Subject: Metal etch cluster tool for 200 mm wafers

Hello,

We supply equipment to fabs that still build power devices and sensors on 200 mm wafers. They can hardly buy new metal etchers any more. Please design us a plasma etch cluster tool for aluminium layers. We expect to sell 100 a year.

Operators load open plastic cassettes by hand: 25 slots at 6.35 mm, the first at 25.4 mm, 203 mm high. The cassette should stand 900 to 1200 mm above the floor. The aisle is narrow, so a loading door may stand out at most 150 mm from the face it closes, even while it opens. Notches arrive at any angle but must be aligned for etching. Nothing may touch or cover the patterned side.

Etching uses chlorine, boron trichloride and argon, at 10 mTorr with 150 sccm flowing. Resist and chlorine must be gone before a wafer meets air; our strip recipe uses oxygen at up to 220 °C. Wafers must return to the cassette below 70 °C. With 120 s of etching and 90 s of stripping we need 35 wafers an hour. Leave room for three more gases per etch chamber. Toxic gas must never flow into an open chamber or without exhaust, whatever the software does.

Keep it within 2.6 m wide, 2.8 m deep (doors shut) and 2.6 m high, and under 1500 kg dry. Generators, backing pumps, heat exchangers and the control rack are ours and stand apart. Pump lines arrive at the rear with KF25 and KF50 flanges; the supply is 208 V three-phase, 40 A, with air at 5.5 bar and nitrogen.

Build cost should stay below 500,000 dollars, without our racks and pumps. We have a general machine shop with fabrication and assembly, and the usual suppliers for castings, forgings, mouldings, sheet metal, technical ceramics, glass, coatings and electronics.

Regards,
Product management

# The design

**What 35 wafers an hour demands**

One wafer must leave every 3600/35 = 103 s. A 120 s etch cannot fit in that, so there are two etch chambers, each with 206 s per wafer. One strip chamber would leave only 13 s for exchanging wafers, so there are two of those as well. Two load locks let one cassette be changed while the other runs.

The main loads are air pressure on large flat faces, the modules hanging from the transfer chamber, and heat at the strip platens.

**Eight places round one robot**

| Choice | Alternative | Why it loses |
|---|---|---|
| Eight facets, with a cooler and an orienter | Six facets, both jobs done in the locks | Hot wafers wait beside plastic cassettes, and the locks are blocked |
| Unequal facet angles | Equal 45° steps | The 410 mm wide etch bodies would push the facets from 440 to at least 465 mm from the hub |
| Magnets through a fixed hub wall | Shafts through rotary seals in the floor | Dynamic seals in chlorine residue, and no prop under the lid |
| Electrostatic chuck | Clamp ring | It covers the pattern |
| Dropping lock door | Side-hinged door | The 416 mm wide leaf swings far past 150 mm |
| Aluminium transfer body and lid | Stainless steel | About 40 million mm³ × 5.2 g/cm³ adds some 208 kg, all the mass margin |

The etch chambers stand 48° apart at the rear, where their shoulders clear each other by about 7 mm. That leaves no room for outside flanges. Each module is therefore held by four M8 sealing screws driven from inside the transfer chamber. For an etch chamber of about 140 kg, with its centre taken 0.4 m out, the moment is 550 N m. About the facet's lower edge, 160 mm below the upper screws, that is 1.7 kN in each of those two.

Cooler and orienter use no process gas, so they open straight into the transfer chamber. The other six modules have slit valves.

**A lid that must not sag onto the robot**

The 25 mm lid carries one atmosphere over a radius of about 423 mm. Supported only at its rim, it would sag (5+ν)/(1+ν) · pr⁴/64D ≈ 2 mm. The robot's bearing stack has 0.3 mm of room below it.

The hub wall therefore props floor and lid apart. Its share is an estimated 23 kN; over the 659 mm² where the lid rests, that is 35 MPa, against about 276 MPa at yield. The wall shortens by only about 0.05 mm, so the bearings keep their room. The motors sit in air at the wall's two ends, the inner magnets in air inside it, and the arms turn in vacuum outside it. The two 16-pole magnet rings of each drive face each other across 7 mm.

The robot is a frog-leg: turning both motors together swings it, turning them oppositely extends it. Arms of 270 mm and forearms of 275 mm reach a wrist radius of 503 mm, with 42 mm in hand before they straighten. This puts the wafer's centre at 640 mm. Retracted, the blade sweeps a radius of about 337 mm; the shut slit doors begin at about 353 mm. Meshing teeth on the forearms keep the blade radial.

**Slit doors that hold against the wrong side**

When a module is vented, air pushes its slit door open: 58 × 236 mm × 0.101 MPa = 1.39 kN. An 80 mm cylinder at 5.5 bar gives 2.76 kN, leaving about 2.4 N/mm on the seal, or 1.6 N/mm at its rated 2.32 kN; a leak test must show that this is enough. A 63 mm cylinder gives 1.71 kN and leaves only about 0.6 N/mm. A pilot check valve holds the door if the air supply fails.

**Getting a cassette in**

The door moves out 8 mm on links, then drops about 439 mm and clears the whole 300 × 381 mm doorway. Once the lock is pumped, air presses the door on with 320 × 401 mm × 0.101 MPa = 13 kN, so the mechanism needs only to seat the seal.

The elevator travels 270 mm. The slots need 152.4 mm; another 105 mm first lift the cassette so that every slot passes the sensors in the door on the way down. A welded bellows seals the shaft.

**Etching without touching the face**

A coil round an alumina dome makes the plasma, while separate bias on the cathode sets the ion energy. The chuck has 0.2 mm of sprayed alumina. At 500 V and εr = 8, ½ε₀(εrV/d)² gives at most 1.8 kPa. With surface roughness I estimate 1.6 kPa, against 1.0 kPa of helium behind the wafer.

At 10 mTorr, 150 sccm is 1.9 Torr l/s and needs 190 l/s at the chamber. With the 600 l/s turbo pump, the duct, throttle and gate valve must together pass at least 278 l/s; their conductance is still to be calculated.

**A hot platen kept off its seals**

Fluoroelastomer seals under a 220 °C platen would be beyond their lasting limit. The platen therefore stands in vacuum on a quartz ring, 190/182 mm in diameter and 12 mm high, and its base below carries the seals. How warm the base gets with the plasma on must be worked out before release. The ring passes 1.4 W/m K × 2337 mm² / 12 mm = 0.27 W/K. With screws, legs and gas it is 0.45 W/K, so about 200 W should hold even 250 °C, radiation included. The 1000 W heater leaves the rest for warm-up.

**Gas that cannot flow by mistake**

The exhausted cabinet hangs behind the frame. Each etch pallet has seven gas sticks: three in use and four capped. A hard-wired board gives a pallet its permit. It needs exhaust, shut cabinet doors and closed stop loops; an etch pallet also needs coolant flow and a chamber pressure at least 5 mbar below the room's. Without the permit the pilot valves drop and the gas valves shut.

**Materials and processes at 100 a year**

The volume doesn't call for dedicated forming tools for the chambers, and billet avoids casting porosity in vacuum walls. The cost limit speaks against full ceramic liners, so the etch walls are anodised aluminium.

| Pieces | Material | Process | What it asks of the shape |
|---|---|---|---|
| Frame | S235 tube, mostly 50.8 × 3 mm | Saw, drill, weld, powder coat | Square cuts; only the braces are mitred |
| Chamber and lock bodies | 6061-T6 | Mill from billet | Large inside radii: 45 mm in the 586 mm deep locks |
| Lock caps, lock and slit doors | 6061-T6 | Mill from plate | Seal faces finished last |
| Hub wall, cathodes, platens | 6061-T6 | Turn, then mill or drill | Round seats and grooves |
| Forearms | 7075-T6 | Mill; wire-cut teeth | Through-cut tooth profile |
| Dome, cathode insulators, lift pins | Alumina | Press, fire, grind | Ground faces where they fit or seal |
| Focus rings, plasma tubes, platen supports | Quartz glass | Form or cut, then grind | Simple rings and tubes |
| Gas lines | 316L | Bend seamless tube | One 16 mm bend radius |
| Forelines | 304 | Mandrel bend, weld flanges | 42 or 100 mm bend radius |
| Cabinet; gas pallets | DC01; 5052-H32 | Laser; fold the cabinet | Inside bend radius equals the 2 mm sheet |
| Cathode lift housings and links | Acetal | Turn | Insulate the live cathode from the earthed cylinder |

Even if one chamber leg carried the whole machine, 12.8 kN on its drilled section of about 525 mm² is 24 MPa, against 235 MPa at yield. Bending in the cross beams under the legs has yet to be checked.

Turbo pumps, gate valves, matching networks, microwave units, flow controllers, cylinders, motors, gauges and seals are bought.

**Order of assembly**

1. Weld and level the frame; lay the forelines and gas lines.
2. Fit the robot's vacuum side, lower drive and slit valves in the transfer body, and bolt it to its legs.
3. Dock the etch and strip chambers, cooler, orienter and locks, each built aside.
4. Once the docking screws are tight, close the transfer lid and fit the upper robot drive.
5. Connect the vacuum lines; add the side frames and gas cabinet.
6. Connect gas, wiring and coolant; fit the remaining covers and doors.

**Check against the brief**

| Target | Verdict |
|---|---|
| 2.6 × 2.8 × 2.6 m | Met: about 2.3 × 2.5 × 2.34 m, hoses included |
| Under 1500 kg dry | Likely, at an estimated 1300 kg; add up the piece masses and weigh the first tool |
| Given cassette, at 900–1200 mm | Met: its base stands at 1080 mm |
| Door at most 150 mm out | Met: under 100 mm with its sensors and leads |
| Notch aligned | Orienter provided; accuracy to be tested |
| Patterned side untouched and uncovered | Met: blade, pins and chucks work from below |
| 10 mTorr at 150 sccm | To be tested |
| Resist and chlorine removed before air | Stripped under vacuum; residue to be tested |
| Strip at 220 °C; return below 70 °C | To be tested |
| 35 wafers an hour | To be tested; five transfers a wafer leave about 20 s each |
| Three more gases per etch chamber | Met: four |
| Gas safety without software | Provided by hard-wired interlocks; function to be tested |
| Rear pump flanges | Met: KF25 and KF50 |
| 208 V, 40 A; 5.5 bar air; nitrogen | Met: the 13 A and 6 A breakers total 19 A |
| 100 a year | Processes chosen for it; capacity to be tested |
| Below 500,000 dollars | Not costed, so a priced parts list must come first; served by six like slit valves, shared lift parts and anodised aluminium walls instead of full ceramic liners |

Some weak spots stay open. Sliding or turning O-rings remain on six slit rods, two etch throttle stems and the orienter spindle, besides any inside bought valves. If they wear out early in a life test, the rods and stems need bellows, and the spindle, which both rises and turns, a bellows and a magnetic coupling. The chuck's margin over the helium is only an estimated 0.6 kPa; if the measured clamping is weaker, the helium pressure must come down. A slit door in motion passes within 1 mm of the blade's sweep, so the control should turn the robot only while the doors stand still. That needs an interlock from the slit cylinders' reed switches, to be written and proved before release.

design.py (build123d, millimetres) builds the pieces and their assembly, and ends with product, the parts list, where each made piece names the folder of its shop programs. Its other words: bodies: what moves as one, the first standing still; joins: how the copies of a body hold; joints: a tree, each at 0 in the pose drawn; stops: copies that meet at the end of a range; loops: pins that close a linkage; couples: gears, screws, belts and cables; springs: their two ends; order: each copy with the way it comes from, and how far; show: about six seconds of the product at work; yearly: how many are made in a year; spec: the ratings, loads, sizes and flows of such a product; drives: what moves each axis; tools: tool points with their payload; harnesses: wires and cables with their ends, holds and runs, cut to length. Part 1 of 9:

FILE: design.py
"""Metal plasma etch cluster tool for 200 mm wafers: two load locks, a transfer chamber with a frog-leg robot,
two etch and two strip chambers, a cool-down station, an orienter and a gas cabinet in a tube frame."""
from collections import namedtuple
from contextlib import contextmanager
from functools import cache
from math import acos, atan2, ceil, cos, degrees, hypot, pi, radians, sin, sqrt, tan

from build123d import *


def polar(r, angle):
    return r * cos(radians(angle)), r * sin(radians(angle))


def circle(d, count, start=0, at=(0, 0)):
    return [(at[0] + u, at[1] + v) for u, v in (polar(d / 2, start + 360 * k / count) for k in range(count))]


def corners(w, h, at=(0, 0)):
    return [(at[0] + a * w / 2, at[1] + b * h / 2) for a, b in ((-1, -1), (1, -1), (1, 1), (-1, 1))]


def both_sides(half):
    return half + [(p[0], -p[1], *p[2:]) for p in half[::-1]]


# ---------------------------------------------------------------- Sizes
UP, DOWN, RIGHT, LEFT, BACK, FRONT = (0, 0, 1), (0, 0, -1), (1, 0, 0), (-1, 0, 0), (0, 1, 0), (0, -1, 0)
CUT = Mode.SUBTRACT
SIDES = {"left": -1, "right": 1}

# Fasteners and seals
PITCH = {3: 0.5, 4: 0.7, 5: 0.8, 6: 1, 8: 1.25, 10: 1.5, 12: 1.75, 16: 2, 20: 2.5}
CLEAR = {3: 3.4, 4: 4.5, 5: 5.5, 6: 6.6, 8: 9, 10: 11, 12: 13.5, 16: 17.5}
CAP_HEAD = {3: 5.5, 4: 7, 5: 8.5, 6: 10, 8: 13, 10: 16, 12: 18}
CORD, GROOVE_W, GROOVE_D = 3.5, 4.7, 2.7  # face seals, squeezed 23 %
DOVETAIL_W, DOVETAIL_ANGLE, DROP_HOLE = 6.2, 60, 6.6  # an undercut groove keeps a door seal in
LEAD_IN, PIN_PRESS = 0.5, 0.02

# Layout. Stations: degrees from the front toward +x, and distance from the hub.
# A station's own frame has its origin under the middle of the wafer, and +x away from the hub.
HUB_Y, WAFER_Z, FACET = 690, 1100, 440
LOCK_ANGLE, AUX_ANGLE, STRIP_ANGLE, ETCH_ANGLE = 22, 63, 101, 156
LOCK_R, AUX_R, STRIP_R, ETCH_R = 640, 640, 615, 640
WAFER_D, WAFER_T = 200, 0.725
SLIT_W, SLIT_H, SLIT_R, SLIT_Z = 227, 32, 5, -2  # slit 200 low: 217 clear between the round corners
AUX_SLIT_L, STRIP_SLIT_L, ETCH_SLIT_L, DEEP_SLIT_R = 138, 95, 70, 10
DOCK_HOLES = [(y, z) for y in (-90, 90) for z in (-50, 50)]  # M8 sealing screws from inside the transfer chamber
DOCK_SCREW_L, DOCK_THREAD_L, HOIST_THREAD_L = 40, 19, 17  # modules are lifted by swivel rings M10

ALU, SHEET_ALU, STEEL, SHEET, INOX, PURE = "aluminium 6061-T6", "aluminium 5052-H32", "mild steel S235", "steel DC01", "stainless steel 304", "stainless steel 316L"
ALUMINA, QUARTZ = "ceramic Al2O3", "quartz glass"
BLACK, WHITE, SATIN, DARK, BRIGHT, IVORY = "#1b1c21 paint", "#dcdfe6 paint", "#b9bbc0 paint", "#45474c paint", "stainless steel", "#ece8dc plastic"

# Frame
TUBE, FLAT_TUBE, TUBE_WALL, TUBE_R = 50.8, 25.4, 3, 4
FRAME_W, FRAME_H, REAR_Y, POST_Z = 1727, 2175, 1930, 100
POST_X, INSIDE_X, SIDE_L = (FRAME_W - TUBE) / 2, FRAME_W / 2 - TUBE, REAR_Y - TUBE
POST_YS = (TUBE / 2, REAR_Y + TUBE / 2)
BOLT_ZS, UPRIGHT_L, BRACE_REACH = (1765, 1935, 2105), 445, 320
BASE_Z, LOW_Z, TRAY_X, TRAY_Y, TRAY_BACK_Y = 330, 133, 480, 10, 295
INNER_X, STUB_Y = TRAY_X + TUBE / 2, 1400
BEAM_W, BEAM_H, BEAM_Y = 101.6, 76.2, 280
LEG_X, LEG_YS, PAD_T = 300, (535, 925), 12
PAD_HOLES = [(0, -42), (0, 42)]
FLOOR_PLATE_T, PLUG_T = 3, 12
DOLLY_BOLT_ZS = (180, 260)  # these bolts take the wheels on which the machine is moved in
FOOT_BAR, FOOT_BAR_R, FOOT_BAR_L = 44, 1.5, 185
FOOT_BAR_SHIFT = (TUBE - FOOT_BAR) / 2 - TUBE_WALL
STOP_Z, STOP_BOX, STOP_STROKE = 1770, 56, 4
RAIL_TIES, BEAM_TIES, CROSSING_X, LEG_TIES = (250, 450, 700, 1000, 1200, 1400, 1600, 1800), (-380, -130, 130, 380), 190, (600, 720, 870)
CABINET_W, CABINET_D, CABINET_H, CABINET_Y, CABINET_Z = 1660, 240, 765, 2032, 1400
SHELF_X, SHELF_L, SHELF_HOLE_Y, SPACER_Z = 785, 240, 2170, 2145

# Transfer chamber and slit valves; heights from the wafer plane
TRANSFER_BOTTOM, TRANSFER_FLOOR, TRANSFER_TOP, LID_T, TRANSFER_WALL = -110, -82, 62, 25, 24
PORTS = sorted(s * a for a in (LOCK_ANGLE, AUX_ANGLE, STRIP_ANGLE, ETCH_ANGLE) for s in (-1, 1))
VALVED = {f"{hand} {kind}": s * a for kind, a in (("lock", LOCK_ANGLE), ("strip", STRIP_ANGLE), ("etch", ETCH_ANGLE)) for hand, s in SIDES.items()}
LID_SEAL, LID_HOLES = FACET - 17, [polar(FACET - 7, a - 90) for a in PORTS[::2]]  # the screws seat the seal; the atmosphere holds the lid
LID_EYES, TRANSFER_CORNER_R, LID_SEAL_R = circle(600, 3, 90), 40, 47
INSERT_W, INSERT_H, INSERT_LIP, INSERT_SPIGOT, SEAT_R = 250, 66, 10, 5, 388
INSERT_FLANGE, SPIGOT_H = (270, 99, (0, -10.5)), 80  # the spigot's end is the seal face of slit 200 low
SPIGOT_SEAT, SPIGOT_R, DOCK_SLIDE = corners(INSERT_W + 0.2, SPIGOT_H + 0.2, (0, SLIT_Z)), 6, INSERT_SPIGOT + 3
INSERT_OPENING, INSERT_RECESS = corners(INSERT_W + 0.4, INSERT_H + 0.4, (0, SLIT_Z)), corners(INSERT_FLANGE[0] + 0.4, INSERT_FLANGE[1] + 0.4, INSERT_FLANGE[2])
SLIT_SEAL, SLIT_DOOR_SEAL, INSERT_SEAL = corners(SLIT_W + 11, SLIT_H + 14), corners(58, SLIT_W + 9), corners(INSERT_W + 9, INSERT_H + 8)
# At 5.5 bar a slit cylinder gives 2760 N: 1380 N hold the door against one atmosphere, and 2.4 N a mm stay on its seal.
SLIT_BORE, SLIT_STROKE, SLIT_NOSE, SLIT_FLANGE, SLIT_FLANGE_T = 80, 60, -220, 92, 12
SLIT_DOOR_T, SLIT_RIB_W, SLIT_RIB_Z, ROD_END, ROD_END_Z, ROD_NOTCH_Z = 14, 28, -26, 10, -8, -20
SLIT_VALVE = Pos(SEAT_R, 0, SLIT_Z) * Rot(0, 45, 0)  # +z shuts the door
ROD_SLOT_R, BRACKET_SEAL = 294, corners(80, 40)
ROD_SLOT = corners(64, 24, (ROD_SLOT_R, 0))
BRACKET_HOLES, SLIT_CYLINDER_HOLES = [(ROD_SLOT_R, -56), (ROD_SLOT_R, 56)], corners(76, 76)[::2]
TRANSFER_PORT, TRANSFER_GAUGE = (0, 330), (-160, -80)
TRANSFER_VENT = Rot(0, 0, AUX_ANGLE - 90) * Pos(205, 0, TRANSFER_BOTTOM) * Rot(180, 0, 0)
PORT_FLANGE_HOLES = [(0, -32), (0, 32)]

# Robot; its upper half is the lower one turned over about the level ROBOT_MID
ROBOT_MID, ARM_L, FOREARM_L, WRIST_HALF, BLADE_REACH = 2.5, 270, 275, 16, 137
WRIST_IN, WRIST_OUT = 97, LOCK_R - BLADE_REACH
HUB_BEARING, ROTOR_BEARING, PIVOT_BEARING = (114.3, 127, 6.35), (25, 47, 12), (8, 16, 8)
BEARING_PRESS = 0.02
ROBOT_ANGLE = -ETCH_ANGLE
HUB_BORE, HUB_FLANGE, HUB_FLANGE_T, HUB_CIRCLE, MOUNT_CIRCLE = 108, 196, 14, 182, 134
HUB_HOLES, HUB_SEAT, COLLAR_PLAY = circle(HUB_CIRCLE, 3), 13, 0.3
RING_D, RING_Z0, RING_Z1, ARM_T = 150, -48, -12, 9
MAGNETS, MAGNET_Z = 16, (RING_Z0 + RING_Z1) / 2
OUTER_MAGNET_R, INNER_MAGNET_R = 60, 43
ARM_HOLES, MOUNT_HOLES, ROBOT_MOTOR_HOLES = circle(139, 3, 60), circle(MOUNT_CIRCLE, 3), corners(50, 50)[::2]
FOREARM_T, FOREARM_EYE, WRIST_TEETH, WRIST_MODULE = 9, 28, 32, 1
PIVOT_BOSS, FOREARM_GAP = 11, 1
WRIST_SECTORS = [(k * 360 / WRIST_TEETH, 10) for k in (7, 7.5)]  # angle of the first tooth, and number of teeth
BLADE_T, BLADE_W, BLADE_HOLES = 2, 72, [(26, -20), (26, 20)]

# Vacuum lines. KF25 and KF50 flange: outside, recess, tube, wall, length of the weld stub
KF = {25: (40, 26.2, 28, 1.5, 15), 50: (75, 52.2, 50.8, 2, 20)}
FORELINE_R = {25: 42, 50: 100}
KF_WEB, KF_RIM, KF_SLOPE = 3.9, 3, tan(radians(15))
VALVE_END, VALVE_SIDE, POPPET_LIFT = {25: 50, 50: 88}, {25: 76, 50: 70}, {25: 24, 50: 40}
VALVE_PILOT = {25: (-41, 0, 46), 50: (-54, 0, 62)}
PORT_FLANGE_T, FORELINE_Z, OUTLET_Y, KEYHOLE = 10, 215, 2040, 45
BELLOWS_L = {25: 91, 50: 100}

# Load locks. A lock's own frame has its origin in the middle of the body's lower front edge; the left one is drawn.
LOCK_X, LOCK_FRONT, LOCK_Z = LOCK_R * sin(radians(LOCK_ANGLE)), -82, 865
LOCK_W, LOCK_H, LOCK_CAP_H, LOCK_FLOOR, LOCK_WALL = 390, 611, 64, 25, 20
CASSETTE_Y, CASSETTE_Z = HUB_Y - LOCK_R * cos(radians(LOCK_ANGLE)) - LOCK_FRONT, 320
LOCK_HOIST = (130, 570)
LOCK_CAP_HOLES = [(-180, 16), (180, 16), (54, 364)]
DOORWAY_W, DOORWAY_H, DOORWAY_Z = 300, 381, 290
DOOR_SEAL = corners(DOORWAY_W + 20, DOORWAY_H + 20)
DOOR_SEAT = Plane((0, 0, DOORWAY_Z), x_dir=RIGHT, z_dir=BACK)
DOOR_T, DOOR_Z0, DOOR_Z1, WING_X, WING_Z0, WING_Z1, DOOR_DROP = 20, 4, 513, 208, 67, 441, 450
DOOR_PANELS = [[(175, 100), (175, 262)], [(175, 425), (175, 503), (42, 503), (42, 468)]]  # halves of the two shallow recesses
WINDOW_X, WINDOW_Z, WINDOW_HOLES, SENSOR_HOLES = 68, 348, circle(96, 4, 45), [(-44, -8), (44, -8)]
STRIKER_HOLES, DOOR_BAR_HOLES, ABUTMENT_HOLES = [(-20, 503), (20, 503)], [(-143, 80), (143, 80)], [(-8, 519), (8, 519)]
CHEEK_X, CHEEK_T, LINK_T, ARM_X, YOKE_T = 196.6, 6, 8, 211, 10
CHEEK_HOLES = (170, 420)
LINK_L, LINK_SHUT, LINK_SWING, LINK_R, OVERTRAVEL = 40, 45, 20, 8, 11.5
DOOR_PIVOTS = [(12, 215), (12, 385)]
YOKE_PIVOTS = [(y + polar(LINK_L, LINK_SHUT)[0], z + polar(LINK_L, LINK_SHUT)[1]) for y, z in DOOR_PIVOTS]
LINK_STOP = [p - a + b for p, a, b in zip(YOKE_PIVOTS[0], polar(20, LINK_SHUT - LINK_SWING), polar(LINK_R + 3, 90 + LINK_SHUT - LINK_SWING))]
DOOR_SPRING_X, DOOR_SPRING_Y, DOOR_SPRING_Z, DOOR_SPRING_L = 204, 58, 165, 130
DOOR_SPRING_D, DOOR_SPRING_WIRE, DOOR_SPRING_COILS, DOOR_SPRING_FREE = 12, 1.8, 38, 88  # 70 N with the door free, 95 N with it seated
YOKE_TIES, DOOR_TIE, CABLE_POSTS, POST_TIES = [(26, 200), (26, 370)], (182, 345), [(210, 40), (210, 560)], (19, 66)
TIE_RECESS, TIE_RECESS_D = (20, 10), 12
RAIL_Y, RAIL_Z0, RAIL_L, RAIL_HOLES, BLOCK_ZS = 82, -253, 720, (40, 290, 450), (235, 410)
BLOCK_HOLES = [(-12.5, 0), (12.5, 0)]
CROSSBAR_Y, CROSSBAR_T, YOKE_Z0, CROSSBAR_HOLES = 62, 12, -167, (-145, -55)
CYLINDER_Y, CYLINDER_Z0, BRACKET_T, CARRIAGE_Z0, CARRIAGE_Z1 = 32, -655, 12, -161, -64
CARRIAGE_HOLES, DOOR_POST, DOOR_POST_X, DOOR_BRACKET_HOLES = [(-26, -120), (26, -120)], 38.1, 61, [(-34, 0), (96, 0)]
# Elevators
ELEVATOR_BELLOWS, ELEVATOR_FOLDS = (55, 35), 210
# They stand at the top. On the way down every slot passes the two sensors on the door, and then the blade.
ELEVATOR_RANGE, LOADING_LEVEL, SLIDE_Z, SLIDE_T, ELEVATOR_BASE_Z = (-270, 0), -105, -125, 40, -465
GUIDE_RODS, BALL_SCREW, SCREW_LEAD = [(-62, 0), (62, 0)], (0, 72), 4  # the rods lie in one plane with the shaft, so its load does not tilt the cassette
BUSH_L, BUSH_BOSS, BUSH_BOSS_H = 70, 40, 33
ELEVATOR_FLANGE_HOLES, SHAFT_HOLES, NUT_HOLES, ELEVATOR_MOTOR_HOLES = circle(84, 3, 30), [(-18, 0), (18, 0)], [(-16, 0), (16, 0)], corners(47.14, 47.14)[::2]
SLOTS, SLOT_PITCH, FIRST_SLOT, CASSETTE_H = 25, 6.35, 25.4, 203  # wafer slots 200
SLOT_R, TOOTH_R, SLOT_W, SLOT_MOUTH, WAFER_SEAT = WAFER_D / 2 + 1, 93, 1.8, 4.5, 1.05
ROUGH_PORT, VENT_PORT, GAUGE_PORT, VENT_HOLES = (132, 262), (-80, 45), (110, 230), [(-22, 0), (22, 0)]
ROUGH_X, ROUGH_Y, ROUGH_Z, RISER_Y, TEE_Z, TEE_BOTTOM = 75, 150, 593, 290, 355, 288
TEE_TOP = ROUGH_Z - VALVE_SIDE[25] - BELLOWS_L[25] - 2 * KF_WEB

# Pedestals and wafer lifts of five stations
PLATEN_D, PLATEN_TOP, PEDESTAL_TOP, PEDESTAL_BOTTOM, PEDESTAL_FLANGE = 196, -14, -30, -85, 236  # wafer chuck
PIN_PLACES, PIN_LIFT, SPIDER_Z, LIFT_FOOT_Z, LIFT_BASE_Z = circle(100, 3), 22, -68, -150, -170
PLATEN_HOLES, PEDESTAL_HOLES, LIFT_HOLES, LIFT_CYLINDER_HOLES = circle(171, 3, 60), circle(222, 3), circle(72, 2, 90), corners(34, 34)[::2]
# From the middle outward: seal, water channel, seal, the platen's screws in a ring that is open to the room, vacuum seal.
SPIDER_ROOM, CHANNEL_R, CHANNEL_W, CHANNEL_D, PLATEN_SEALS = 116, 70.5, 10.5, 10, (120, 155, 182)
LIFT_BELLOWS, LIFT_FOLDS, PEDESTAL_SEAL = (34, 18), 56, 201
WATER_PORTS, HELIUM_PORT = [polar(CHANNEL_R, -22), polar(CHANNEL_R, 22)], (CHANNEL_R, 0)
CHUCK_CERAMIC, CHUCK_RIM = 0.2, 4
PLATEN_SUPPORT, PLATEN_SUPPORT_Z, HEATER_PLUG, HOT_HOLE = (190, 182), -42, 12, 5  # holes in the hot platen leave room for 0.45 of growth
RF_COVER_D, RF_COVER_T, RF_COVER_HOLES, RF_LEAD_WAY = 250, 2, circle(232, 3, 60), (24, -63)

# Cool-down station and orienter, drawn square to the frame
STATION_BOTTOM, STATION_FLOOR, AUX_TOP, AUX_LID_T = -59, -40, 78, 12
AUX_FLATS, AUX_NECK, VIEW_Z, VIEW_HOLES, AUX_LID_HOLES = 320, 140, 41, corners(56, 56), circle(300, 2, 22.5)
ORIENTER_BASE_Z, ORIENTER_SHAFT_L, EDGE_SENSOR, EDGE_SENSOR_HOLES = -153, 102, (100, 0), [(0, -32), (0, 32)]
SEAL_RETAINER, SEAL_RETAINER_T = 54, 1.5
AUX_LID_SEAL, VIEW_SEAL, VIEW_GLASS_T, ORIENTER_SLOT = 270, 47, 6, corners(12, 36, (0, 42))
VIEW_SEAT, VIEW_GROOVE_D = VIEW_GLASS_T + 0.2, GROOVE_D - 0.2  # the glass lies on its seal, clear of the metal
COOLER_VALVE, AMPLIFIER_AT = (-114, -85), (AUX_FLATS / 2, -10, 10)

# Strip chambers with their microwave sources
STRIP_TOP, STRIP_LID_T, STRIP_BOSS_Z = 66, 14, 118
STRIP_PLAN = [(-175, -145), (-105, -170), (140, -170), (175, -135), (175, 135), (140, 170), (-105, 170), (-175, 145)]
STRIP_LID_HOLES, STRIP_PUMP, STRIP_PUMP_HOLES, STRIP_GAS = corners(306, 256), (120, 110), [(0, -42), (0, 42)], (85, -148)
STRIP_VALVE, STRIP_VALVE_Z, THROTTLE_L, S_PIPE_Z, S_PIPE_OFFSET, S_PIPE_END = (220, -190), -125, 120, -500, 198, -634
STRIP_PIPE_ANGLE = degrees(atan2(STRIP_PUMP[1] - STRIP_VALVE[1], STRIP_PUMP[0] - STRIP_VALVE[0]))
STRIP_PIPE_L = hypot(STRIP_PUMP[1] - STRIP_VALVE[1], STRIP_PUMP[0] - STRIP_VALVE[0]) - VALVE_SIDE[50] - KF_WEB - KF[50][4]
S_PIPE_TOP = STRIP_VALVE_Z - VALVE_END[50] - THROTTLE_L - 2 * KF_WEB
APPLICATOR_FOOT, APPLICATOR_FOOT_T, APPLICATOR_HALF, APPLICATOR_WING, APPLICATOR_NECK_Z, CAVITY_X = 116, 14, 35, 54, 215, -28
APPLICATOR_TOP, APPLICATOR_HOLES, APPLICATOR_CAP_HOLES = 385, [(-48, 0), (48, 0)], corners(50, 70)[::2]
APPLICATOR_COVER_T = 2
WATER_WAY, APPLICATOR_WATER_Z, APPLICATOR_CROSS_X = 8, 255, -27
APPLICATOR_PORTS = [(APPLICATOR_HALF, y, APPLICATOR_WATER_Z) for y in (42, -42)]
APPLICATOR_PLUG = (APPLICATOR_CROSS_X, -APPLICATOR_WING, APPLICATOR_WATER_Z)
GUIDE_Z, GUIDE_W, GUIDE_H, GUIDE_END, GUIDE_DROP_X, GUIDE_HOLES = 300, 76, 38, 315, 362, [(-46, 0), (46, 0)]  # waveguide WR284
CAVITY, CAVITY_R = corners(GUIDE_W - 4, GUIDE_H - 4, (0, GUIDE_Z)), 8.5
PLASMA_TUBE, PLASMA_TUBE_WALL, APPLICATOR_BORE = 40, 4.5, 40.5
ISOLATOR_TOP, MAGNETRON_TOP, MAGNETRON_X, STAY_X = 175, -135, 385, 150
STRIP_LID_SEAL, PLASMA_TUBE_SEAL, BAFFLE_SCREWS, STRIP_LID_H = 292, 32, circle(250, 3), STRIP_BOSS_Z - STRIP_TOP
STRIP_LID_BOSS, STRIP_FUNNEL = [(130, STRIP_LID_T), (130, 34, 3), (90, 34), (90, STRIP_LID_H, 3)], [(115, 0), (115, 12), (15, 28), (15, STRIP_LID_H)]
ENDPOINT_AT, STRIP_GAUGE = (-45, -155), (10, -170, -20)
SIGHT_HOLE, LIGHT_PIPE = (ENDPOINT_AT[0], -170, -4), 8  # the detector looks across the wafer, 10 above it
STRIP_HOISTS = [((50, -170, 40), BACK), ((50, 170, 40), FRONT), ((175, 0, 40), LEFT)]
GAS_BLOCK_HOLES, GAS_FLANGE_HOLES = [(-38, 0), (38, 0)], [(-14, 0), (14, 0)]

# Etch chambers
ETCH_BOTTOM, ETCH_FLOOR, BAND_Z, ETCH_TOP, TOP_PLATE_T, ETCH_HALF, ETCH_BORE, ETCH_END, LOBE_END = -190, -165, 5, 72, 12, 205, 350, 205, 468
PUMP_X, PUMP_FACE, GATE_T, GATE_STROKE, TURBO_H, EXHAUST_X, EXHAUST_Z = 345, -12, 70, 165, 260, 105, -305
ETCH_HOISTS = [((40, -ETCH_HALF, 40), BACK), ((40, ETCH_HALF, 40), FRONT), ((LOBE_END, -40, 40), LEFT)]
TURBO_HOLES = circle(200, 8, 22.5)  # ISO-F160 flange
GATE_WAY_HOLES = TURBO_HOLES[5:7]  # these two bolts end under the gate's way; the others tie pump and valve to the chamber
TIE_HOLES = [p for p in TURBO_HOLES if p not in GATE_WAY_HOLES]
TOP_PLATE_HOLES = [(x, s * y) for x, y in ((-120, 182), (150, 160), (425, 92)) for s in (-1, 1)]
INSULATOR_T, INSULATOR_HOLES, CLAMP_RING_HOLES, ETCH_GAS = 12, circle(194, 3, 0), circle(278, 3, 60), (-165, 150)
INSULATOR_H = PEDESTAL_BOTTOM - ETCH_FLOOR
INSULATOR_OUTSIDE = [(130, 0), (130, INSULATOR_T), (PEDESTAL_FLANGE / 2, INSULATOR_T), (PEDESTAL_FLANGE / 2, INSULATOR_H)]
INSULATOR_INSIDE = [(106, 0), (106, INSULATOR_H - INSULATOR_T - 2), (104, INSULATOR_H - INSULATOR_T), (88, INSULATOR_H - INSULATOR_T), (88, INSULATOR_H)]
SIDE_WINDOW, SIDE_WINDOW_W, SIDE_WINDOW_H = (-42, -86), 250, 156
SIDE_WINDOW_HOLES = [(x, z) for x in (-38, 38) for z in (-67, 67)] + corners(216, 122) + [(-114, 0), (114, 0)]
DOME_R, DOME_WALL, DOME_SKIRT, DOME_RISE, DOME_FLANGE, DOME_FLANGE_T = 170, 8, 48, 36, 195, 12
DOME_Z = ETCH_TOP + TOP_PLATE_T
COIL_R, COIL_TUBE, COIL_WALL, COIL_PITCH, COIL_Z, COIL_START, COIL_TURNS, COIL_LEAD = 183, 6.35, 0.8, 10, 104, 60, 8 / 3, 150
COIL_POSTS, COIL_POST_R, SOURCE_TOP, COVER_T = (0, 128, 232), 204, 197, 1.5
SOURCE_MATCH_HOLES, FAN_HOLES, GLAND_HOLES = [(262, -112), (262, 112)], corners(105, 105)[::2], corners(47.14, 47.14)[::2]
PLUNGER_Z, PLUNGER_RANGE, ETCH_GAUGE = 34, (-15, 15), (20, -ETCH_HALF, -120)
MATCH_PLATE_HOLES, BIAS_MATCH_HOLES = [(-130, -130), (40, -130), (-45, -170)], [(-240, -215), (-125, -315)]
MATCH_PLATE_WAYS = [(-125, -270), (-115, -430)]  # for leads
FOCUS_RING_BORE = [(r, z) for r, *span in ((PEDESTAL_FLANGE / 2 + 0.3, -20, 0), (PLATEN_D / 2 + 0.2, 0, 15.5), (WAFER_D / 2 + 0.5, 15.5, 18)) for z in span]  # wafer pocket 200
PUMP_PAD, PUMP_DUCT, PUMP_DUCT_R, INSULATOR_SEAL, DOME_SEAL = 222, corners(340, 196, (PUMP_X - 72, 0)), 97, 228, 374
WINDOW_OPENING, WINDOW_SEAT, WINDOW_SEAL, WINDOW_R, WINDOW_T = (150, 66), (207, 117), (190, 100), 20, 10
WALL_TUBE, WALL_LOOP, WALL_LOOP_R, WALL_TUBE_ENDS, WALL_TUBE_DROP = 10, corners(280, 280), 40, [(140, 20), (140, -20)], 70
GAS_GROOVE_R, GAS_INLETS, GAS_FEED_Z, GAS_FEED = 181, 24, 6, degrees(atan2(*ETCH_GAS[::-1]))
GAUGE_TREE, GAUGE_TREE_HOLES, WATER_BLOCK_HOLES, HOSE_XS = (110, -62), [(0, -24), (0, 24)], [(150, 140), (185, 120)], (215, 255, 295, 335)
OUTER_WATER_PORTS, INNER_WATER_PORTS, FLOW_SWITCH_AT = [(x, 195, -45) for x in HOSE_XS], [(x, 172, -22) for x in HOSE_XS], (HOSE_XS[0], 218, -22)
CROSS_WAY, CROSS_WAY_L = 6.8, 23
WATER_WAYS = [(loop, way) for loop in ("cathode", "wall") for way in ("supply", "return")]

GAS_TUBE, GAS_WALL, GAS_BEND_R = 6.35, 0.9, 16

# Gas cabinet. Its own frame has its origin in the middle of the back wall's lower edge; the doors face +y.
# Its top is open: the hood of the fab's scrubbed exhaust stands on the rim, and the switch banks give no gas permit until that draws.
CABINET_T, JAMB, HEAD_RAIL_W, GAS_DOOR_T, GAS_DOOR_SWING = 2, 22, 50, 22, 110
HINGE_X, HINGE_Y, HINGE_ZS = CABINET_W / 2 + 8, CABINET_D + 8, (160, 640)
PANE_W, PANE_H, PANE_Z, PANE_HOLES = 740, 198, 479, [(-250, -112), (250, -112), (-250, 112), (250, 112)]
SIDE_VENT, SIDE_VENTS = (40, 6), corners(46, 12, (143, 681))
KEEPER_X, KEEPER_W, KEEPER_TOP, KEEPER_HOLES = -86, 56, 31, [(-19, 14), (19, 14)]
PALLET_W, PALLET_T, PALLET_HOLES = 380, 5, [(15, 722), (15, 35)]
PALLET_FACE, FLOW_Y = CABINET_T + PALLET_T, 12.7  # MFC foot
ETCH_STICKS, STRIP_STICKS, PURGE_XS = (170, 131, -14, -53, -92, -131, -170), (125, 84, 43), (170, 131, 92, 53)
PALLETS = {"right strip": 600, "right etch": 200, "left etch": -190, "left strip": -583}
STICKS = {"etch": (ETCH_STICKS, 0, -84), "strip": (STRIP_STICKS, -43, 84)}  # places, height, outlet
HAND_VALVE_Z, REGULATOR_Z, TRANSDUCER_Z, GAS_VALVE_ZS, MFC_Z, MANIFOLD_Z, FINAL_VALVE_Z = 676, 616, 542, (400, 212), 306, 152, 92
PILOT_Y, PILOT_TEE = 78, 13  # a valve's pilot fitting, and the second one that passes the air on
FACE_SEAL, FACE_SEAL_PITCH, FACE_SEAL_IN, GASKET = 14.29, 1.411, 12.7, (11.9, 5.6, 0.7)  # face seal 1/4, 9/16-18
STICK_CLAMP_Z, CAGE_X, CAGE_HOLES, BAFFLE_HOLES = 712, -130, [(0, 172), (0, 500)], [(-40, 635), (40, 635)]
CAGE_WAY, CAGE_WAY_Z, INTERLOCK_WAY_Y = 32, 45, -75  # holes for cables
KNOB_PLACES = {"etch": [(66, 610), (26, 600)], "strip": [(-15, 680), (-15, 590)]}
SWITCH_XS, INLET_L = (-92, 298), 180
# Each gas feeds the same stick of the left and the right pallet: kind, stick, height, end, distance from the back. The heated one is boron trichloride.
SUPPLY_LINES = {"Oxygen": ("strip", 43, 862, 835, 90), "Heated": ("etch", 131, 885, 880, 62), "Argon": ("etch", -131, 908, 880, 105), "Chlorine": ("etch", -53, 930, 810, 95)}
PURGE_Y, PURGE_Z, PURGE_ENDS, PURGE_PEG, PURGE_HEADER_Z = 33, 825, (-620, 800), 5, 32
GROUP_XS = dict(zip(PALLETS, (640, 325, -325, -640)))
PILOT_HOLES, INTERFACE_HOLES, INTERFACE_AT, PILOTS = [(-78, 442), (78, 442)], [(0, 377), (0, 97)], (0, 237), 14
CARD, TRACK_PEG, TRACK_PEGS = (170, 240), 4.8, corners(160, 200)
INTERLOCK_BOX, INTERLOCK_BOX_D, MONITOR_HOLES = (306, 400, (12, 358)), 130, [(-76, 648), (76, 648)]
HEAT_CONTROL_XS, HEAT_CONTROL_HOLES = (-367, 480), [(0, 130), (0, 200)]

# Lines and boxes in the base
FOOT_X, DROP_Y, JUMPER_Y, GAS_FLANGE_T = 775, 1895, 1945, 8
DROPS = {"etch": (670, 1335, 255), "strip": (720, 1300, 270)}  # x of the drop, height of the jumper, height of the run in the base
TRANSFER_VALVE_Z, TRANSFER_LINE_X = 640, -160
OUTLET_PANEL_HOLES = [(s * x, BASE_Z - TUBE / 2) for s in (-1, 1) for x in (250, 640)]
POWER_X0, POWER_X1, POWER_Y0, POWER_Y1, POWER_TOP, POWER_T = -794, -534, 63, 266, 484, 2
POWER_Z = LOW_Z + FLAT_TUBE
POWER_FLANGE, POWER_LID_HOLES, POWER_FRONT_HOLES = 15, [(-121, 40), (121, 40)], [(-121, 100), (121, 100)]
POWER_PLATE_Y, POWER_FOOT_T, EARTH_STUD, GLAND_AT = 94.5, 3.6, (88, 160), (-40, 205)
BREAKER_HOLES, SUPPLY_HOLES, CONDUIT_AT, LOOM_HOLE = [(-106, 230), (106, 230)], [(-70, 90), (70, 90)], (-30, 278), (50, 278)
AIR_SHELF, AIR_MANIFOLD_HOLES, WATER_SHELF, WATER_MANIFOLD_HOLES = (-590, 1295), [(0, -112), (0, 112)], (-10, 1755), [(0, -100), (0, 40)]
# The service shelf under the transfer chamber, and what comes in through the outlet panel
SERVICE_SHELF, BOARD_Y, BOARD_SIZE, BOARD_T, PILLAR_H = (0, sum(LEG_YS) / 2), -70, (220, 140), 2, 25
BOARD_HOLES, VALVE_BANK_Y, VALVE_BANK_HOLES, VALVE_PITCH = [*corners(140, 120), (0, 0)], 85, [(-132, 0), (132, 0)], 16
NITROGEN_PORTS = {"left window purge": -60, "left lock vent": -30, "transfer vent": 0, "right lock vent": 30, "right window purge": 60}
COUPLER_XS = {"cabinet": -380, **{f"{hand} {name}": s * x for hand, s in SIDES.items() for name, x in (("turbo", 570), ("drives", 620), ("instruments", 695))}}
UMBILICAL_X, UMBILICAL_HOLE = 220, 50
GASES, NITROGEN_Y, REGULATOR_X, RACK_SOCKET_X = ("air", "nitrogen"), 51, 300, 380
PAN_T, SHELF_T = 1.5, 5
WATER_LOOPS, MANIFOLD_BAR, HOSE_TAIL_L = {"magnetron": -70, "wall": 0, "cathode": 70}, 45, 30  # where each loop leaves the supply manifold, and enters the return under it
WATER_GALLERIES = {"magnetron": (-13, 9), "wall": (13, 36), "cathode": (0, MANIFOLD_BAR / 2)}  # each has its own heat exchanger

# Hoses and leads
REAR_POST_MOUNTS, TOP_RAIL_MOUNTS, BARE_HOSE, LAGGED_HOSE = (500, 800, 1100), range(1840, 300, -215), 14, 32
HOSE_TIES = {"supply": 1685, "return": 1640}  # where the left magnetron's hoses cross the inner rail


# ---------------------------------------------------------------- Features
PIECES = {}


def made(name, material, finish, **more):
    """Lists a made piece in the bill of materials."""
    PIECES[name] = {"folder": name.lower().replace(" ", "_").replace("-", "_"), "material": material, "finish": finish, **more}
    return cache


def bought(name, what, finish=None, grams=None, **more):
    """Lists a bought piece in the bill of materials."""
    PIECES[name] = {"bought": what, **({"finish": finish} if finish else {}), **({"grams": grams} if grams else {}), **more}
    return cache


def threads(d, points, way, depth, male=False, pitch=None):
    return [{"male": male, "d": d, "pitch": pitch or PITCH[d], "from": list(p), "to": list(Vector(p) + Vector(way) * depth)} for p in points]


def on_x(x, points):
    return [(x, y, z) for y, z in points]


def on_y(y, points):
    return [(x, y, z) for x, z in points]


def on_z(z, points):
    return [(x, y, z) for x, y in points]


def block(x0, x1, y0, y1, z0, z1, mode=Mode.ADD):
    with Locations(((x0 + x1) / 2, (y0 + y1) / 2, (z0 + z1) / 2)):
        Box(abs(x1 - x0), abs(y1 - y0), abs(z1 - z0), mode=mode)


def outline(points, r=0):
    """A sketch through points (u, v) or (u, v, corner radius)."""
    flat = [tuple(p[:2]) for p in points]
    turn = sum(a[0] * b[1] - b[0] * a[1] for a, b in zip(flat, flat[1:] + flat[:1]))
    with BuildSketch(mode=Mode.PRIVATE) as sketch:
        Polygon(*(flat if turn > 0 else flat[::-1]), align=None)
        for p in points:
            if radius := p[2] if len(p) > 2 else r:
                fillet(sketch.vertices().sort_by_distance((*p[:2], 0))[0], radius)
    return sketch.sketch


def prism(points, start, end, axis="z", r=0, mode=Mode.ADD):
    """Extrudes an outline: (x, y) along z, (y, z) along x, or (x, z) along y."""
    plane, way = {"z": (Plane.XY.offset(start), UP), "x": (Plane.YZ.offset(start), RIGHT), "y": (Plane.XZ.offset(-start), BACK)}[axis]
    extrude(plane * outline(points, r), end - start, dir=way, mode=mode)


def turned(profile, at=(0, 0, 0), way=UP, mode=Mode.ADD):
    """Revolves a profile of (radius, height)."""
    revolve(Plane(at, z_dir=way).location * (Plane.XZ * outline(profile)), Axis(at, way), mode=mode)


def bosses(d, points, way, length, mode=Mode.ADD):
    with Locations(*[Plane(p, z_dir=way) for p in points]):
        Cylinder(d / 2, length, align=(Align.CENTER, Align.CENTER, Align.MIN), mode=mode)


def holes(d, points, way, depth):
    bosses(d, points, way, depth, CUT)


def disc(d, z0, z1, at=(0, 0), mode=Mode.ADD):
    bosses(d, [(*at, z0)], UP, z1 - z0, mode)


def bore(d, z0, z1, at=(0, 0)):
    disc(d, z0, z1, at, CUT)


def hexagon(flats, start, end, axis="z", at=(0, 0), mode=Mode.ADD):
    prism(circle(flats / cos(pi / 6), 6, at=at), start, end, axis, mode=mode)


def ring_groove(inside, at, way, depth=GROOVE_D):
    """The groove for a face O-ring of that bore; way points into the metal."""
    turned(corners(GROOVE_W, depth, ((inside + CORD) / 2, depth / 2)), at, way, CUT)


def loop_groove(points, r, face, width=GROOVE_W, depth=GROOVE_D):
    """The groove for a face O-ring or a tube along an outline on the plane face, whose normal points out of the metal."""
    line = outline(points, r).wire()
    extrude(face * Face(line.offset_2d(width / 2), [line.offset_2d(-width / 2)]), depth, dir=-face.z_dir, mode=CUT)


def dovetail_groove(points, r, face):
    """An undercut groove along a rectangle, with the cutter's drop hole in the middle of its first side."""
    y, mouth = points[0][1], DOVETAIL_W / 2 - GROOVE_D / tan(radians(DOVETAIL_ANGLE))
    section = Plane.YZ * outline([(y - mouth, 0), (y + mouth, 0), (y + DOVETAIL_W / 2, -GROOVE_D), (y - DOVETAIL_W / 2, -GROOVE_D)])
    sweep(face * section, face * route([(0, y), *points[1:], points[0], (0, y)], r), mode=CUT)
    holes(DROP_HOLE, [face.from_local_coords((0, y))], -face.z_dir, GROOVE_D)


def route(points, radius):
    """A line through points, with bends of one radius."""
    spots, edges = [Vector(p) for p in points], []
    here = spots[0]
    for before, corner, after in zip(spots, spots[1:], spots[2:]):
        a, b = (before - corner).normalized(), (after - corner).normalized()
        half = radians(a.get_angle(b)) / 2
        start, end = corner + a * (radius / tan(half)), corner + b * (radius / tan(half))
        edges += [Edge.make_line(here, start), Edge.make_three_point_arc(start, corner + (a + b).normalized() * (radius / sin(half) - radius), end)]
        here = end
    return Wire([*edges, Edge.make_line(here, spots[-1])])


def pipe(path, d, wall=0):
    with BuildSketch(Plane(path @ 0, z_dir=path % 0), mode=Mode.PRIVATE) as section:
        Circle(d / 2)
        if wall:
            Circle(d / 2 - wall, mode=CUT)
    sweep(section.sketch, path)


def folded(points, t, start, end, axis):
    """Sheet of thickness t, lying to the left of a line of square bends, with an inside radius of t."""
    spots = [Vector(*p) for p in points]
    ways = [(b - a).normalized() for a, b in zip(spots, spots[1:])]
    near, far = [], []
    for k, p in enumerate(spots):
        a, b = ways[max(k - 1, 0)], ways[min(k, len(ways) - 1)]
        bend = round(a.cross(b).Z)
        q = p + Vector(UP).cross(a + b if bend else a) * t
        near.append((p.X, p.Y, {1: 2 * t, -1: t, 0: 0}[bend]))
        far.append((q.X, q.Y, {1: t, -1: 2 * t, 0: 0}[bend]))
    prism(near + far[::-1], start, end, axis)


def sleeve(outside, inside, length):
    with BuildPart() as part:
        disc(outside, 0, length)
        if inside:
            bore(inside, 0, length)
    return part.part


def push_in(tube, points, way, length=12):
    """Push-in fittings for that tube, with their mouths at points, looking along way."""
    bosses(tube + 5, points, -Vector(way), length)
    holes(tube - 1.5, points, -Vector(way), length)


def socket(size, point, way, length=12):
    """A round M8, M12 or M23 socket with its mouth at point."""
    bosses(size, [point], -Vector(way), length)
    turned(corners(1, 7, (size / 2 - 1.5, -3.5)), point, way, CUT)


def ports(table):
    """The round sockets and 4 mm fittings among a unit's ports, each of which is (kind, mouth, way out)."""
    for kind, at, out in table.values():
        if kind == "fitting":
            push_in(4, [at], out)
        elif kind.startswith(("M8", "M12")):
            socket(int(kind.split()[0][1:]), at, out)


def other_hand(piece):
    with BuildPart() as part:
        add(piece.mirror(Plane.YZ))
    return part.part


def loop_seal(points, r):
    with BuildPart() as part:
        pipe(outline(points, r).wire(), CORD)
    return part.part


# ---------------------------------------------------------------- Standard parts
def race(inside, outside, width, outer, rows=1):
    """One ring of a vacuum bearing, or of a matched pair; the balls are drawn with the outer one."""
    r, w = inside / 2 + 0.2 * (outside - inside) + 0.02 * outer, width / rows
    track = [(r, 0), *((r - dip, w * (k + along)) for k in range(rows) for dip, along in ((0, 0.25), (0.8, 0.5), (0, 0.75))), (r, width)]
    back = (outside if outer else inside) / 2
    with BuildPart() as part:
        turned([*track, (back, width), (back, 0)])
    return part.part


def make_screw(d, length):
    with BuildPart() as part:
        disc(d, -length, 0)
        disc(CAP_HEAD[d], 0, d)
        hexagon({3: 2.5, 4: 3, 5: 4, 6: 5, 8: 6, 10: 8, 12: 10}[d], d / 2, d, mode=CUT)
    return part.part


def make_o_ring(inside, cord):
    with BuildPart() as part:
        Torus((inside + cord) / 2, cord / 2)
    return part.part


def inner_ring(inside, outside, width):
    return sleeve(inside + 0.32 * (outside - inside), inside, width)


def outer_ring(inside, outside, width):
    """The outer ring, with balls and shields."""
    a, b = inside / 2 + 0.16 * (outside - inside) + 0.02, outside / 2 - 0.16 * (outside - inside)
    with BuildPart() as part:
        turned([(a, 0.3), (b, 0.3), (b, 0), (outside / 2, 0), (outside / 2, width), (b, width), (b, width - 0.3), (a, width - 0.3)])
    return part.part


# ---------------------------------------------------------------- Frame
def box_tube(length, w=TUBE, h=TUBE):
    prism(corners(w, h), 0, length, r=TUBE_R)
    prism(corners(w - 2 * TUBE_WALL, h - 2 * TUBE_WALL), 0, length, r=TUBE_R - TUBE_WALL, mode=CUT)


def tie_holes(top=(), sides=(), crossings=(), span=16):
    """Pairs of holes for cable ties at those places along a tube, for leads that run along its top or sides, or across its top."""
    if top or crossings:
        holes(6, [(x, 0, z) for z in top for x in (-8, 8)] + [(0, 0, z + side) for z in crossings for side in (-span / 2, span / 2)], BACK, BEAM_H)
    if sides:
        holes(6, [(-TUBE / 2, y, z) for z in sides for y in (-8, 8)], RIGHT, TUBE)


def member(length, w=TUBE, h=TUBE, **ties):
    with BuildPart() as part:
        box_tube(length, w, h)
        tie_holes(**ties)
    return part.part


def post_tube(foot):
    """From the height foot upward, with the holes for a side frame's bolts."""
    box_tube(FRAME_H - foot)
    bolts = [(0, 0, z - foot) for z in BOLT_ZS]
    holes(32, bolts, FRONT, TUBE)
    holes(CLEAR[12], bolts, BACK, TUBE)


@made("Left front post", STEEL, BLACK)
def make_left_front_post():
    with BuildPart() as part:
        post_tube(POST_Z)
        holes(CLEAR[16], [(0, 0, z - POST_Z) for z in DOLLY_BOLT_ZS], RIGHT, TUBE)
    return part.part


@made("Right front post", STEEL, BLACK)
def make_right_front_post():
    return other_hand(make_left_front_post())


@made("Rear post", STEEL, BLACK)
def make_rear_post():
    with BuildPart() as part:
        post_tube(POST_Z + PLUG_T)
        holes(5, [(0, 0, STOP_Z - POST_Z - PLUG_T)], LEFT, TUBE)
    return part.part


@made("Foot bar", STEEL, BLACK)
def make_foot_bar():
    """It lies in a front post, against the wall that the dolly bolts pass."""
    with BuildPart() as part:
        prism(corners(FOOT_BAR, FOOT_BAR), 0, FOOT_BAR_L, r=FOOT_BAR_R)
        bore(20, 0, 45, (-FOOT_BAR_SHIFT, 0))
        holes(16, [(FOOT_BAR / 2, 0, z - POST_Z) for z in DOLLY_BOLT_ZS], LEFT, FOOT_BAR)
    return part.part


@made("Foot plate", STEEL, BLACK)
def make_foot_plate():
    with BuildPart() as part:
        prism(corners(TUBE, TUBE), 0, PLUG_T, r=TUBE_R)
        bore(20, 0, PLUG_T)
    return part.part


@made("Cross rail", STEEL, BLACK)
def make_cross_rail():
    return member(2 * INSIDE_X)


@made("Rear rail", STEEL, BLACK)
def make_rear_rail():
    with BuildPart() as part:
        box_tube(2 * INSIDE_X)
        holes(5, [(0, 0, INSIDE_X + x) for x, _ in OUTLET_PANEL_HOLES], RIGHT, TUBE)
    return part.part


@made("Flat cross rail", STEEL, BLACK)
def make_flat_cross_rail():
    return member(2 * INSIDE_X, h=FLAT_TUBE)


@made("Side rail", STEEL, BLACK)
def make_side_rail():
    return member(SIDE_L)


@made("Flat side rail", STEEL, BLACK)
def make_flat_side_rail():
    return member(SIDE_L, h=FLAT_TUBE)


@made("Inner rail", STEEL, BLACK)
def make_inner_rail():
    ties = [y - TUBE - TRAY_Y for y in RAIL_TIES]
    return member(SIDE_L - TRAY_Y, top=ties, sides=ties, crossings=[y - TUBE - TRAY_Y for y in HOSE_TIES.values()], span=LAGGED_HOSE)


@made("Flat inner rail", STEEL, BLACK)
def make_flat_inner_rail():
    return member(SIDE_L - TRAY_Y, h=FLAT_TUBE)


@made("Tray rail", STEEL, BLACK)
def make_tray_rail():
    return member(INSIDE_X - TRAY_X)


@made("Flat tray rail", STEEL, BLACK)
def make_flat_tray_rail():
    return member(INSIDE_X - TRAY_X, h=FLAT_TUBE)


@made("Tie rail", STEEL, BLACK)
def make_tie_rail():
    return member(INSIDE_X - TRAY_X - TUBE)


@made("Base stub", STEEL, BLACK)
def make_base_stub():
    return member(BASE_Z - TUBE - LOW_Z - FLAT_TUBE)


@made("Tray plate", STEEL, BLACK)
def make_tray_plate():
    with BuildPart() as part:
        block(-55, 55, 0, 3, 0, BASE_Z - TUBE - LOW_Z - FLAT_TUBE)
    return part.part


@made("Tray back plate", STEEL, BLACK)
def make_tray_back_plate():
    with BuildPart() as part:
        block(-120, 120, 0, 3, 0, BASE_Z - TUBE - LOW_Z)
    return part.part


@made("Front beam", STEEL, BLACK)
def make_front_beam():
    with BuildPart() as part:
        box_tube(2 * TRAY_X, BEAM_W, BEAM_H)
        holes(22, [(0, 0, TRAY_X)], FRONT, BEAM_H)
        tie_holes(crossings=(TRAY_X - CROSSING_X, TRAY_X + CROSSING_X))
    return part.part


@made("Cross beam", STEEL, BLACK)
def make_cross_beam():
    return member(2 * TRAY_X, crossings=(TRAY_X - CROSSING_X, TRAY_X + CROSSING_X), sides=[TRAY_X + x for x in BEAM_TIES])


@made("Chamber leg", STEEL, BLACK)
def make_chamber_leg():
    return member(WAFER_Z + TRANSFER_BOTTOM - PAD_T - BASE_Z, top=[LEG_TIES[2] - BASE_Z])


@made("Leg pad", STEEL, BLACK)
def make_leg_pad():
    with BuildPart() as part:
        prism(corners(64, 116), -PAD_T, 0, r=6)
        holes(CLEAR[10], on_z(0, PAD_HOLES), DOWN, PAD_T)
    return part.part


@made("Brace", STEEL, BLACK)
def make_brace():
    long = BRACE_REACH * sqrt(2)
    with BuildPart() as part:
        box_tube(long)
        prism([(-TUBE / 2, 0), (TUBE / 2, TUBE), (TUBE / 2, long - TUBE), (-TUBE / 2, long)], -TUBE, TUBE, "y", mode=Mode.INTERSECT)
    return part.part


@made("Top side rail", STEEL, BLACK)
def make_top_side_rail():
    return member(SIDE_L - 2 * FLAT_TUBE)


@made("Side upright", STEEL, BLACK)
def make_side_upright():
    with BuildPart() as part:
        block(-TUBE / 2, TUBE / 2, 0, FLAT_TUBE, -UPRIGHT_L, 0)
        holes(12, [(0, 0, z - FRAME_H) for z in BOLT_ZS], BACK, FLAT_TUBE)
    return part.part


@made("Cabinet arm", STEEL, BLACK)
def make_cabinet_arm():
    with BuildPart() as part:
        block(-TUBE / 2, TUBE / 2, 0, SHELF_L, -FLAT_TUBE, 0)
        bore(10, -FLAT_TUBE, 0, (0, SHELF_HOLE_Y - REAR_Y - TUBE))
    return part.part


@made("Cabinet spacer", STEEL, BLACK)
def make_cabinet_spacer():
    return sleeve(30, 10, CABINET_Y - REAR_Y - TUBE)


@bought("Levelling foot", "levelling foot M20 x 120, brass base 78", "brass", 900, threads=threads(20, [(0, 0, 55)], UP, 65, True))
def make_levelling_foot():
    with BuildPart() as part:
        turned([(0, 0), (39, 0), (39, 20, 12), (14, 36), (10, 36), (10, 120), (0, 120)])
        hexagon(26, 36, 55)
    return part.part


@made("Floor plate", INOX, BRIGHT)
def make_floor_plate():
    with BuildPart() as part:
        prism(corners(100, 110), 0, FLOOR_PLATE_T, r=3)
    return part.part


@bought("Frame bolt", "ISO4017 M12x25", "zinc steel")
def make_frame_bolt():
    with BuildPart() as part:
        disc(12, -25, 0)
        hexagon(18, 0, 7.5)
    return part.part


@bought("Dolly bolt", "hexagon flange bolt M16x25", "zinc steel", 95, threads=threads(16, [(0, 0, 0)], DOWN, 25, True))
def make_dolly_bolt():
    with BuildPart() as part:
        turned([(0, -25), (8, -25), (8, 0), (17.5, 0), (17.5, 2.5), (11, 5), (0, 5)])
        hexagon(24, 2.5, 15)
    return part.part


STOP_BUTTON = "emergency stop button 40 in its box, latching, twist to release, 24 V, with lead and stud M5"
STOP_BOX_PORTS = {"lead": ("lead", (0, 10, -STOP_BOX / 2 - 12), DOWN)}


@bought("Stop box", STOP_BUTTON, "#e9c619 plastic", 110, threads=threads(5, [(-STOP_BOX / 2, 0, 0)], LEFT, 6, True))
def make_stop_box():
    with BuildPart() as part:
        prism(corners(STOP_BOX, STOP_BOX), -25, 25, "y", r=6)
        bosses(5, [(-STOP_BOX / 2, 0, 0)], LEFT, 6)
        bosses(15, [STOP_BOX_PORTS["lead"][1]], UP, 12)
        holes(22.1, [(0, -25, 0)], BACK, 25)
        holes(28.1, [(0, 0, 0)], BACK, 6 + STOP_STROKE)
    return part.part

@bought("Stop button", STOP_BUTTON, "#c0281e plastic", 20)
def make_stop_button():
    with BuildPart() as part:
        turned([(0, -6), (14, -6), (14, 0), (11, 0), (11, 36), (20, 38), (20, 50, 7), (0, 52)], way=FRONT)
    return part.part


# ---------------------------------------------------------------- Transfer chamber
def facets(distance):
    """The corners of the eight facets at that distance from the hub."""
    return [polar(distance / cos(radians(b - a) / 2), (a + b) / 2 - 90) for a, b in zip(PORTS, [*PORTS[1:], PORTS[0] + 360])]


def slit(x0, x1):
    prism(corners(SLIT_W, SLIT_H, (0, SLIT_Z)), x0, x1, "x", r=SLIT_R, mode=CUT)


def facet_plane(x):
    return Plane((x, 0, SLIT_Z), x_dir=BACK, z_dir=RIGHT)


def port_cutter(valved):
    """What is cut from the transfer body at one facet."""
    with BuildPart() as part:
        bosses(CLEAR[8], on_x(FACET, DOCK_HOLES), LEFT, TRANSFER_WALL + 1)
        if valved:
            prism(INSERT_OPENING, FACET - TRANSFER_WALL - 1, FACET, "x", r=6)
            prism(INSERT_RECESS, FACET - INSERT_LIP, FACET, "x", r=8)
            prism(ROD_SLOT, TRANSFER_BOTTOM, TRANSFER_FLOOR, r=11)
            bosses(8, on_z(TRANSFER_BOTTOM, BRACKET_HOLES), UP, 18)
        else:
            prism(corners(SLIT_W, SLIT_H, (0, SLIT_Z)), FACET - TRANSFER_WALL - 1, FACET, "x", r=SLIT_R)
    return part.part


@made("Transfer body", ALU, "aluminium")
def make_transfer_body():
    cutters = {valved: port_cutter(valved) for valved in (True, False)}
    with BuildPart() as part:
        prism(facets(FACET), TRANSFER_BOTTOM, TRANSFER_TOP)
        prism(facets(FACET - TRANSFER_WALL), TRANSFER_FLOOR, TRANSFER_TOP, r=TRANSFER_CORNER_R, mode=CUT)
        loop_groove(facets(LID_SEAL), LID_SEAL_R, Plane.XY.offset(TRANSFER_TOP))
        holes(6, on_z(TRANSFER_TOP, LID_HOLES), DOWN, 16)
        bore(RING_D, TRANSFER_BOTTOM, TRANSFER_FLOOR)
        ring_groove(158, (0, 0, TRANSFER_FLOOR), DOWN)
        holes(6, on_z(TRANSFER_FLOOR, circle(HUB_CIRCLE, len(HUB_HOLES), ROBOT_ANGLE - 90)), DOWN, 17)
        bore(25, TRANSFER_BOTTOM, TRANSFER_FLOOR, TRANSFER_PORT)
        holes(6, [(TRANSFER_PORT[0] + y, TRANSFER_PORT[1] + x, TRANSFER_BOTTOM) for x, y in PORT_FLANGE_HOLES], UP, 15)
        holes(10, [(s * LEG_X + u, y - HUB_Y + v, TRANSFER_BOTTOM) for s in (-1, 1) for y in LEG_YS for u, v in PAD_HOLES], UP, 20)
        bore(12, TRANSFER_BOTTOM, TRANSFER_FLOOR, TRANSFER_GAUGE)
        holes(6.5, [TRANSFER_VENT.position], UP, TRANSFER_FLOOR - TRANSFER_BOTTOM)
        holes(5, [(TRANSFER_VENT * Pos(x, y)).position for y, x in VENT_HOLES], UP, 13)
        add([Rot(0, 0, a - 90) * cutters[a in VALVED.values()] for a in PORTS], mode=CUT)
        for a in PORTS:
            loop, r, x = (INSERT_SEAL, 10, FACET - INSERT_LIP) if a in VALVED.values() else (SLIT_SEAL, 12, FACET)
            loop_groove(loop, r, Plane(Rot(0, 0, a - 90) * facet_plane(x).location))
    return part.part
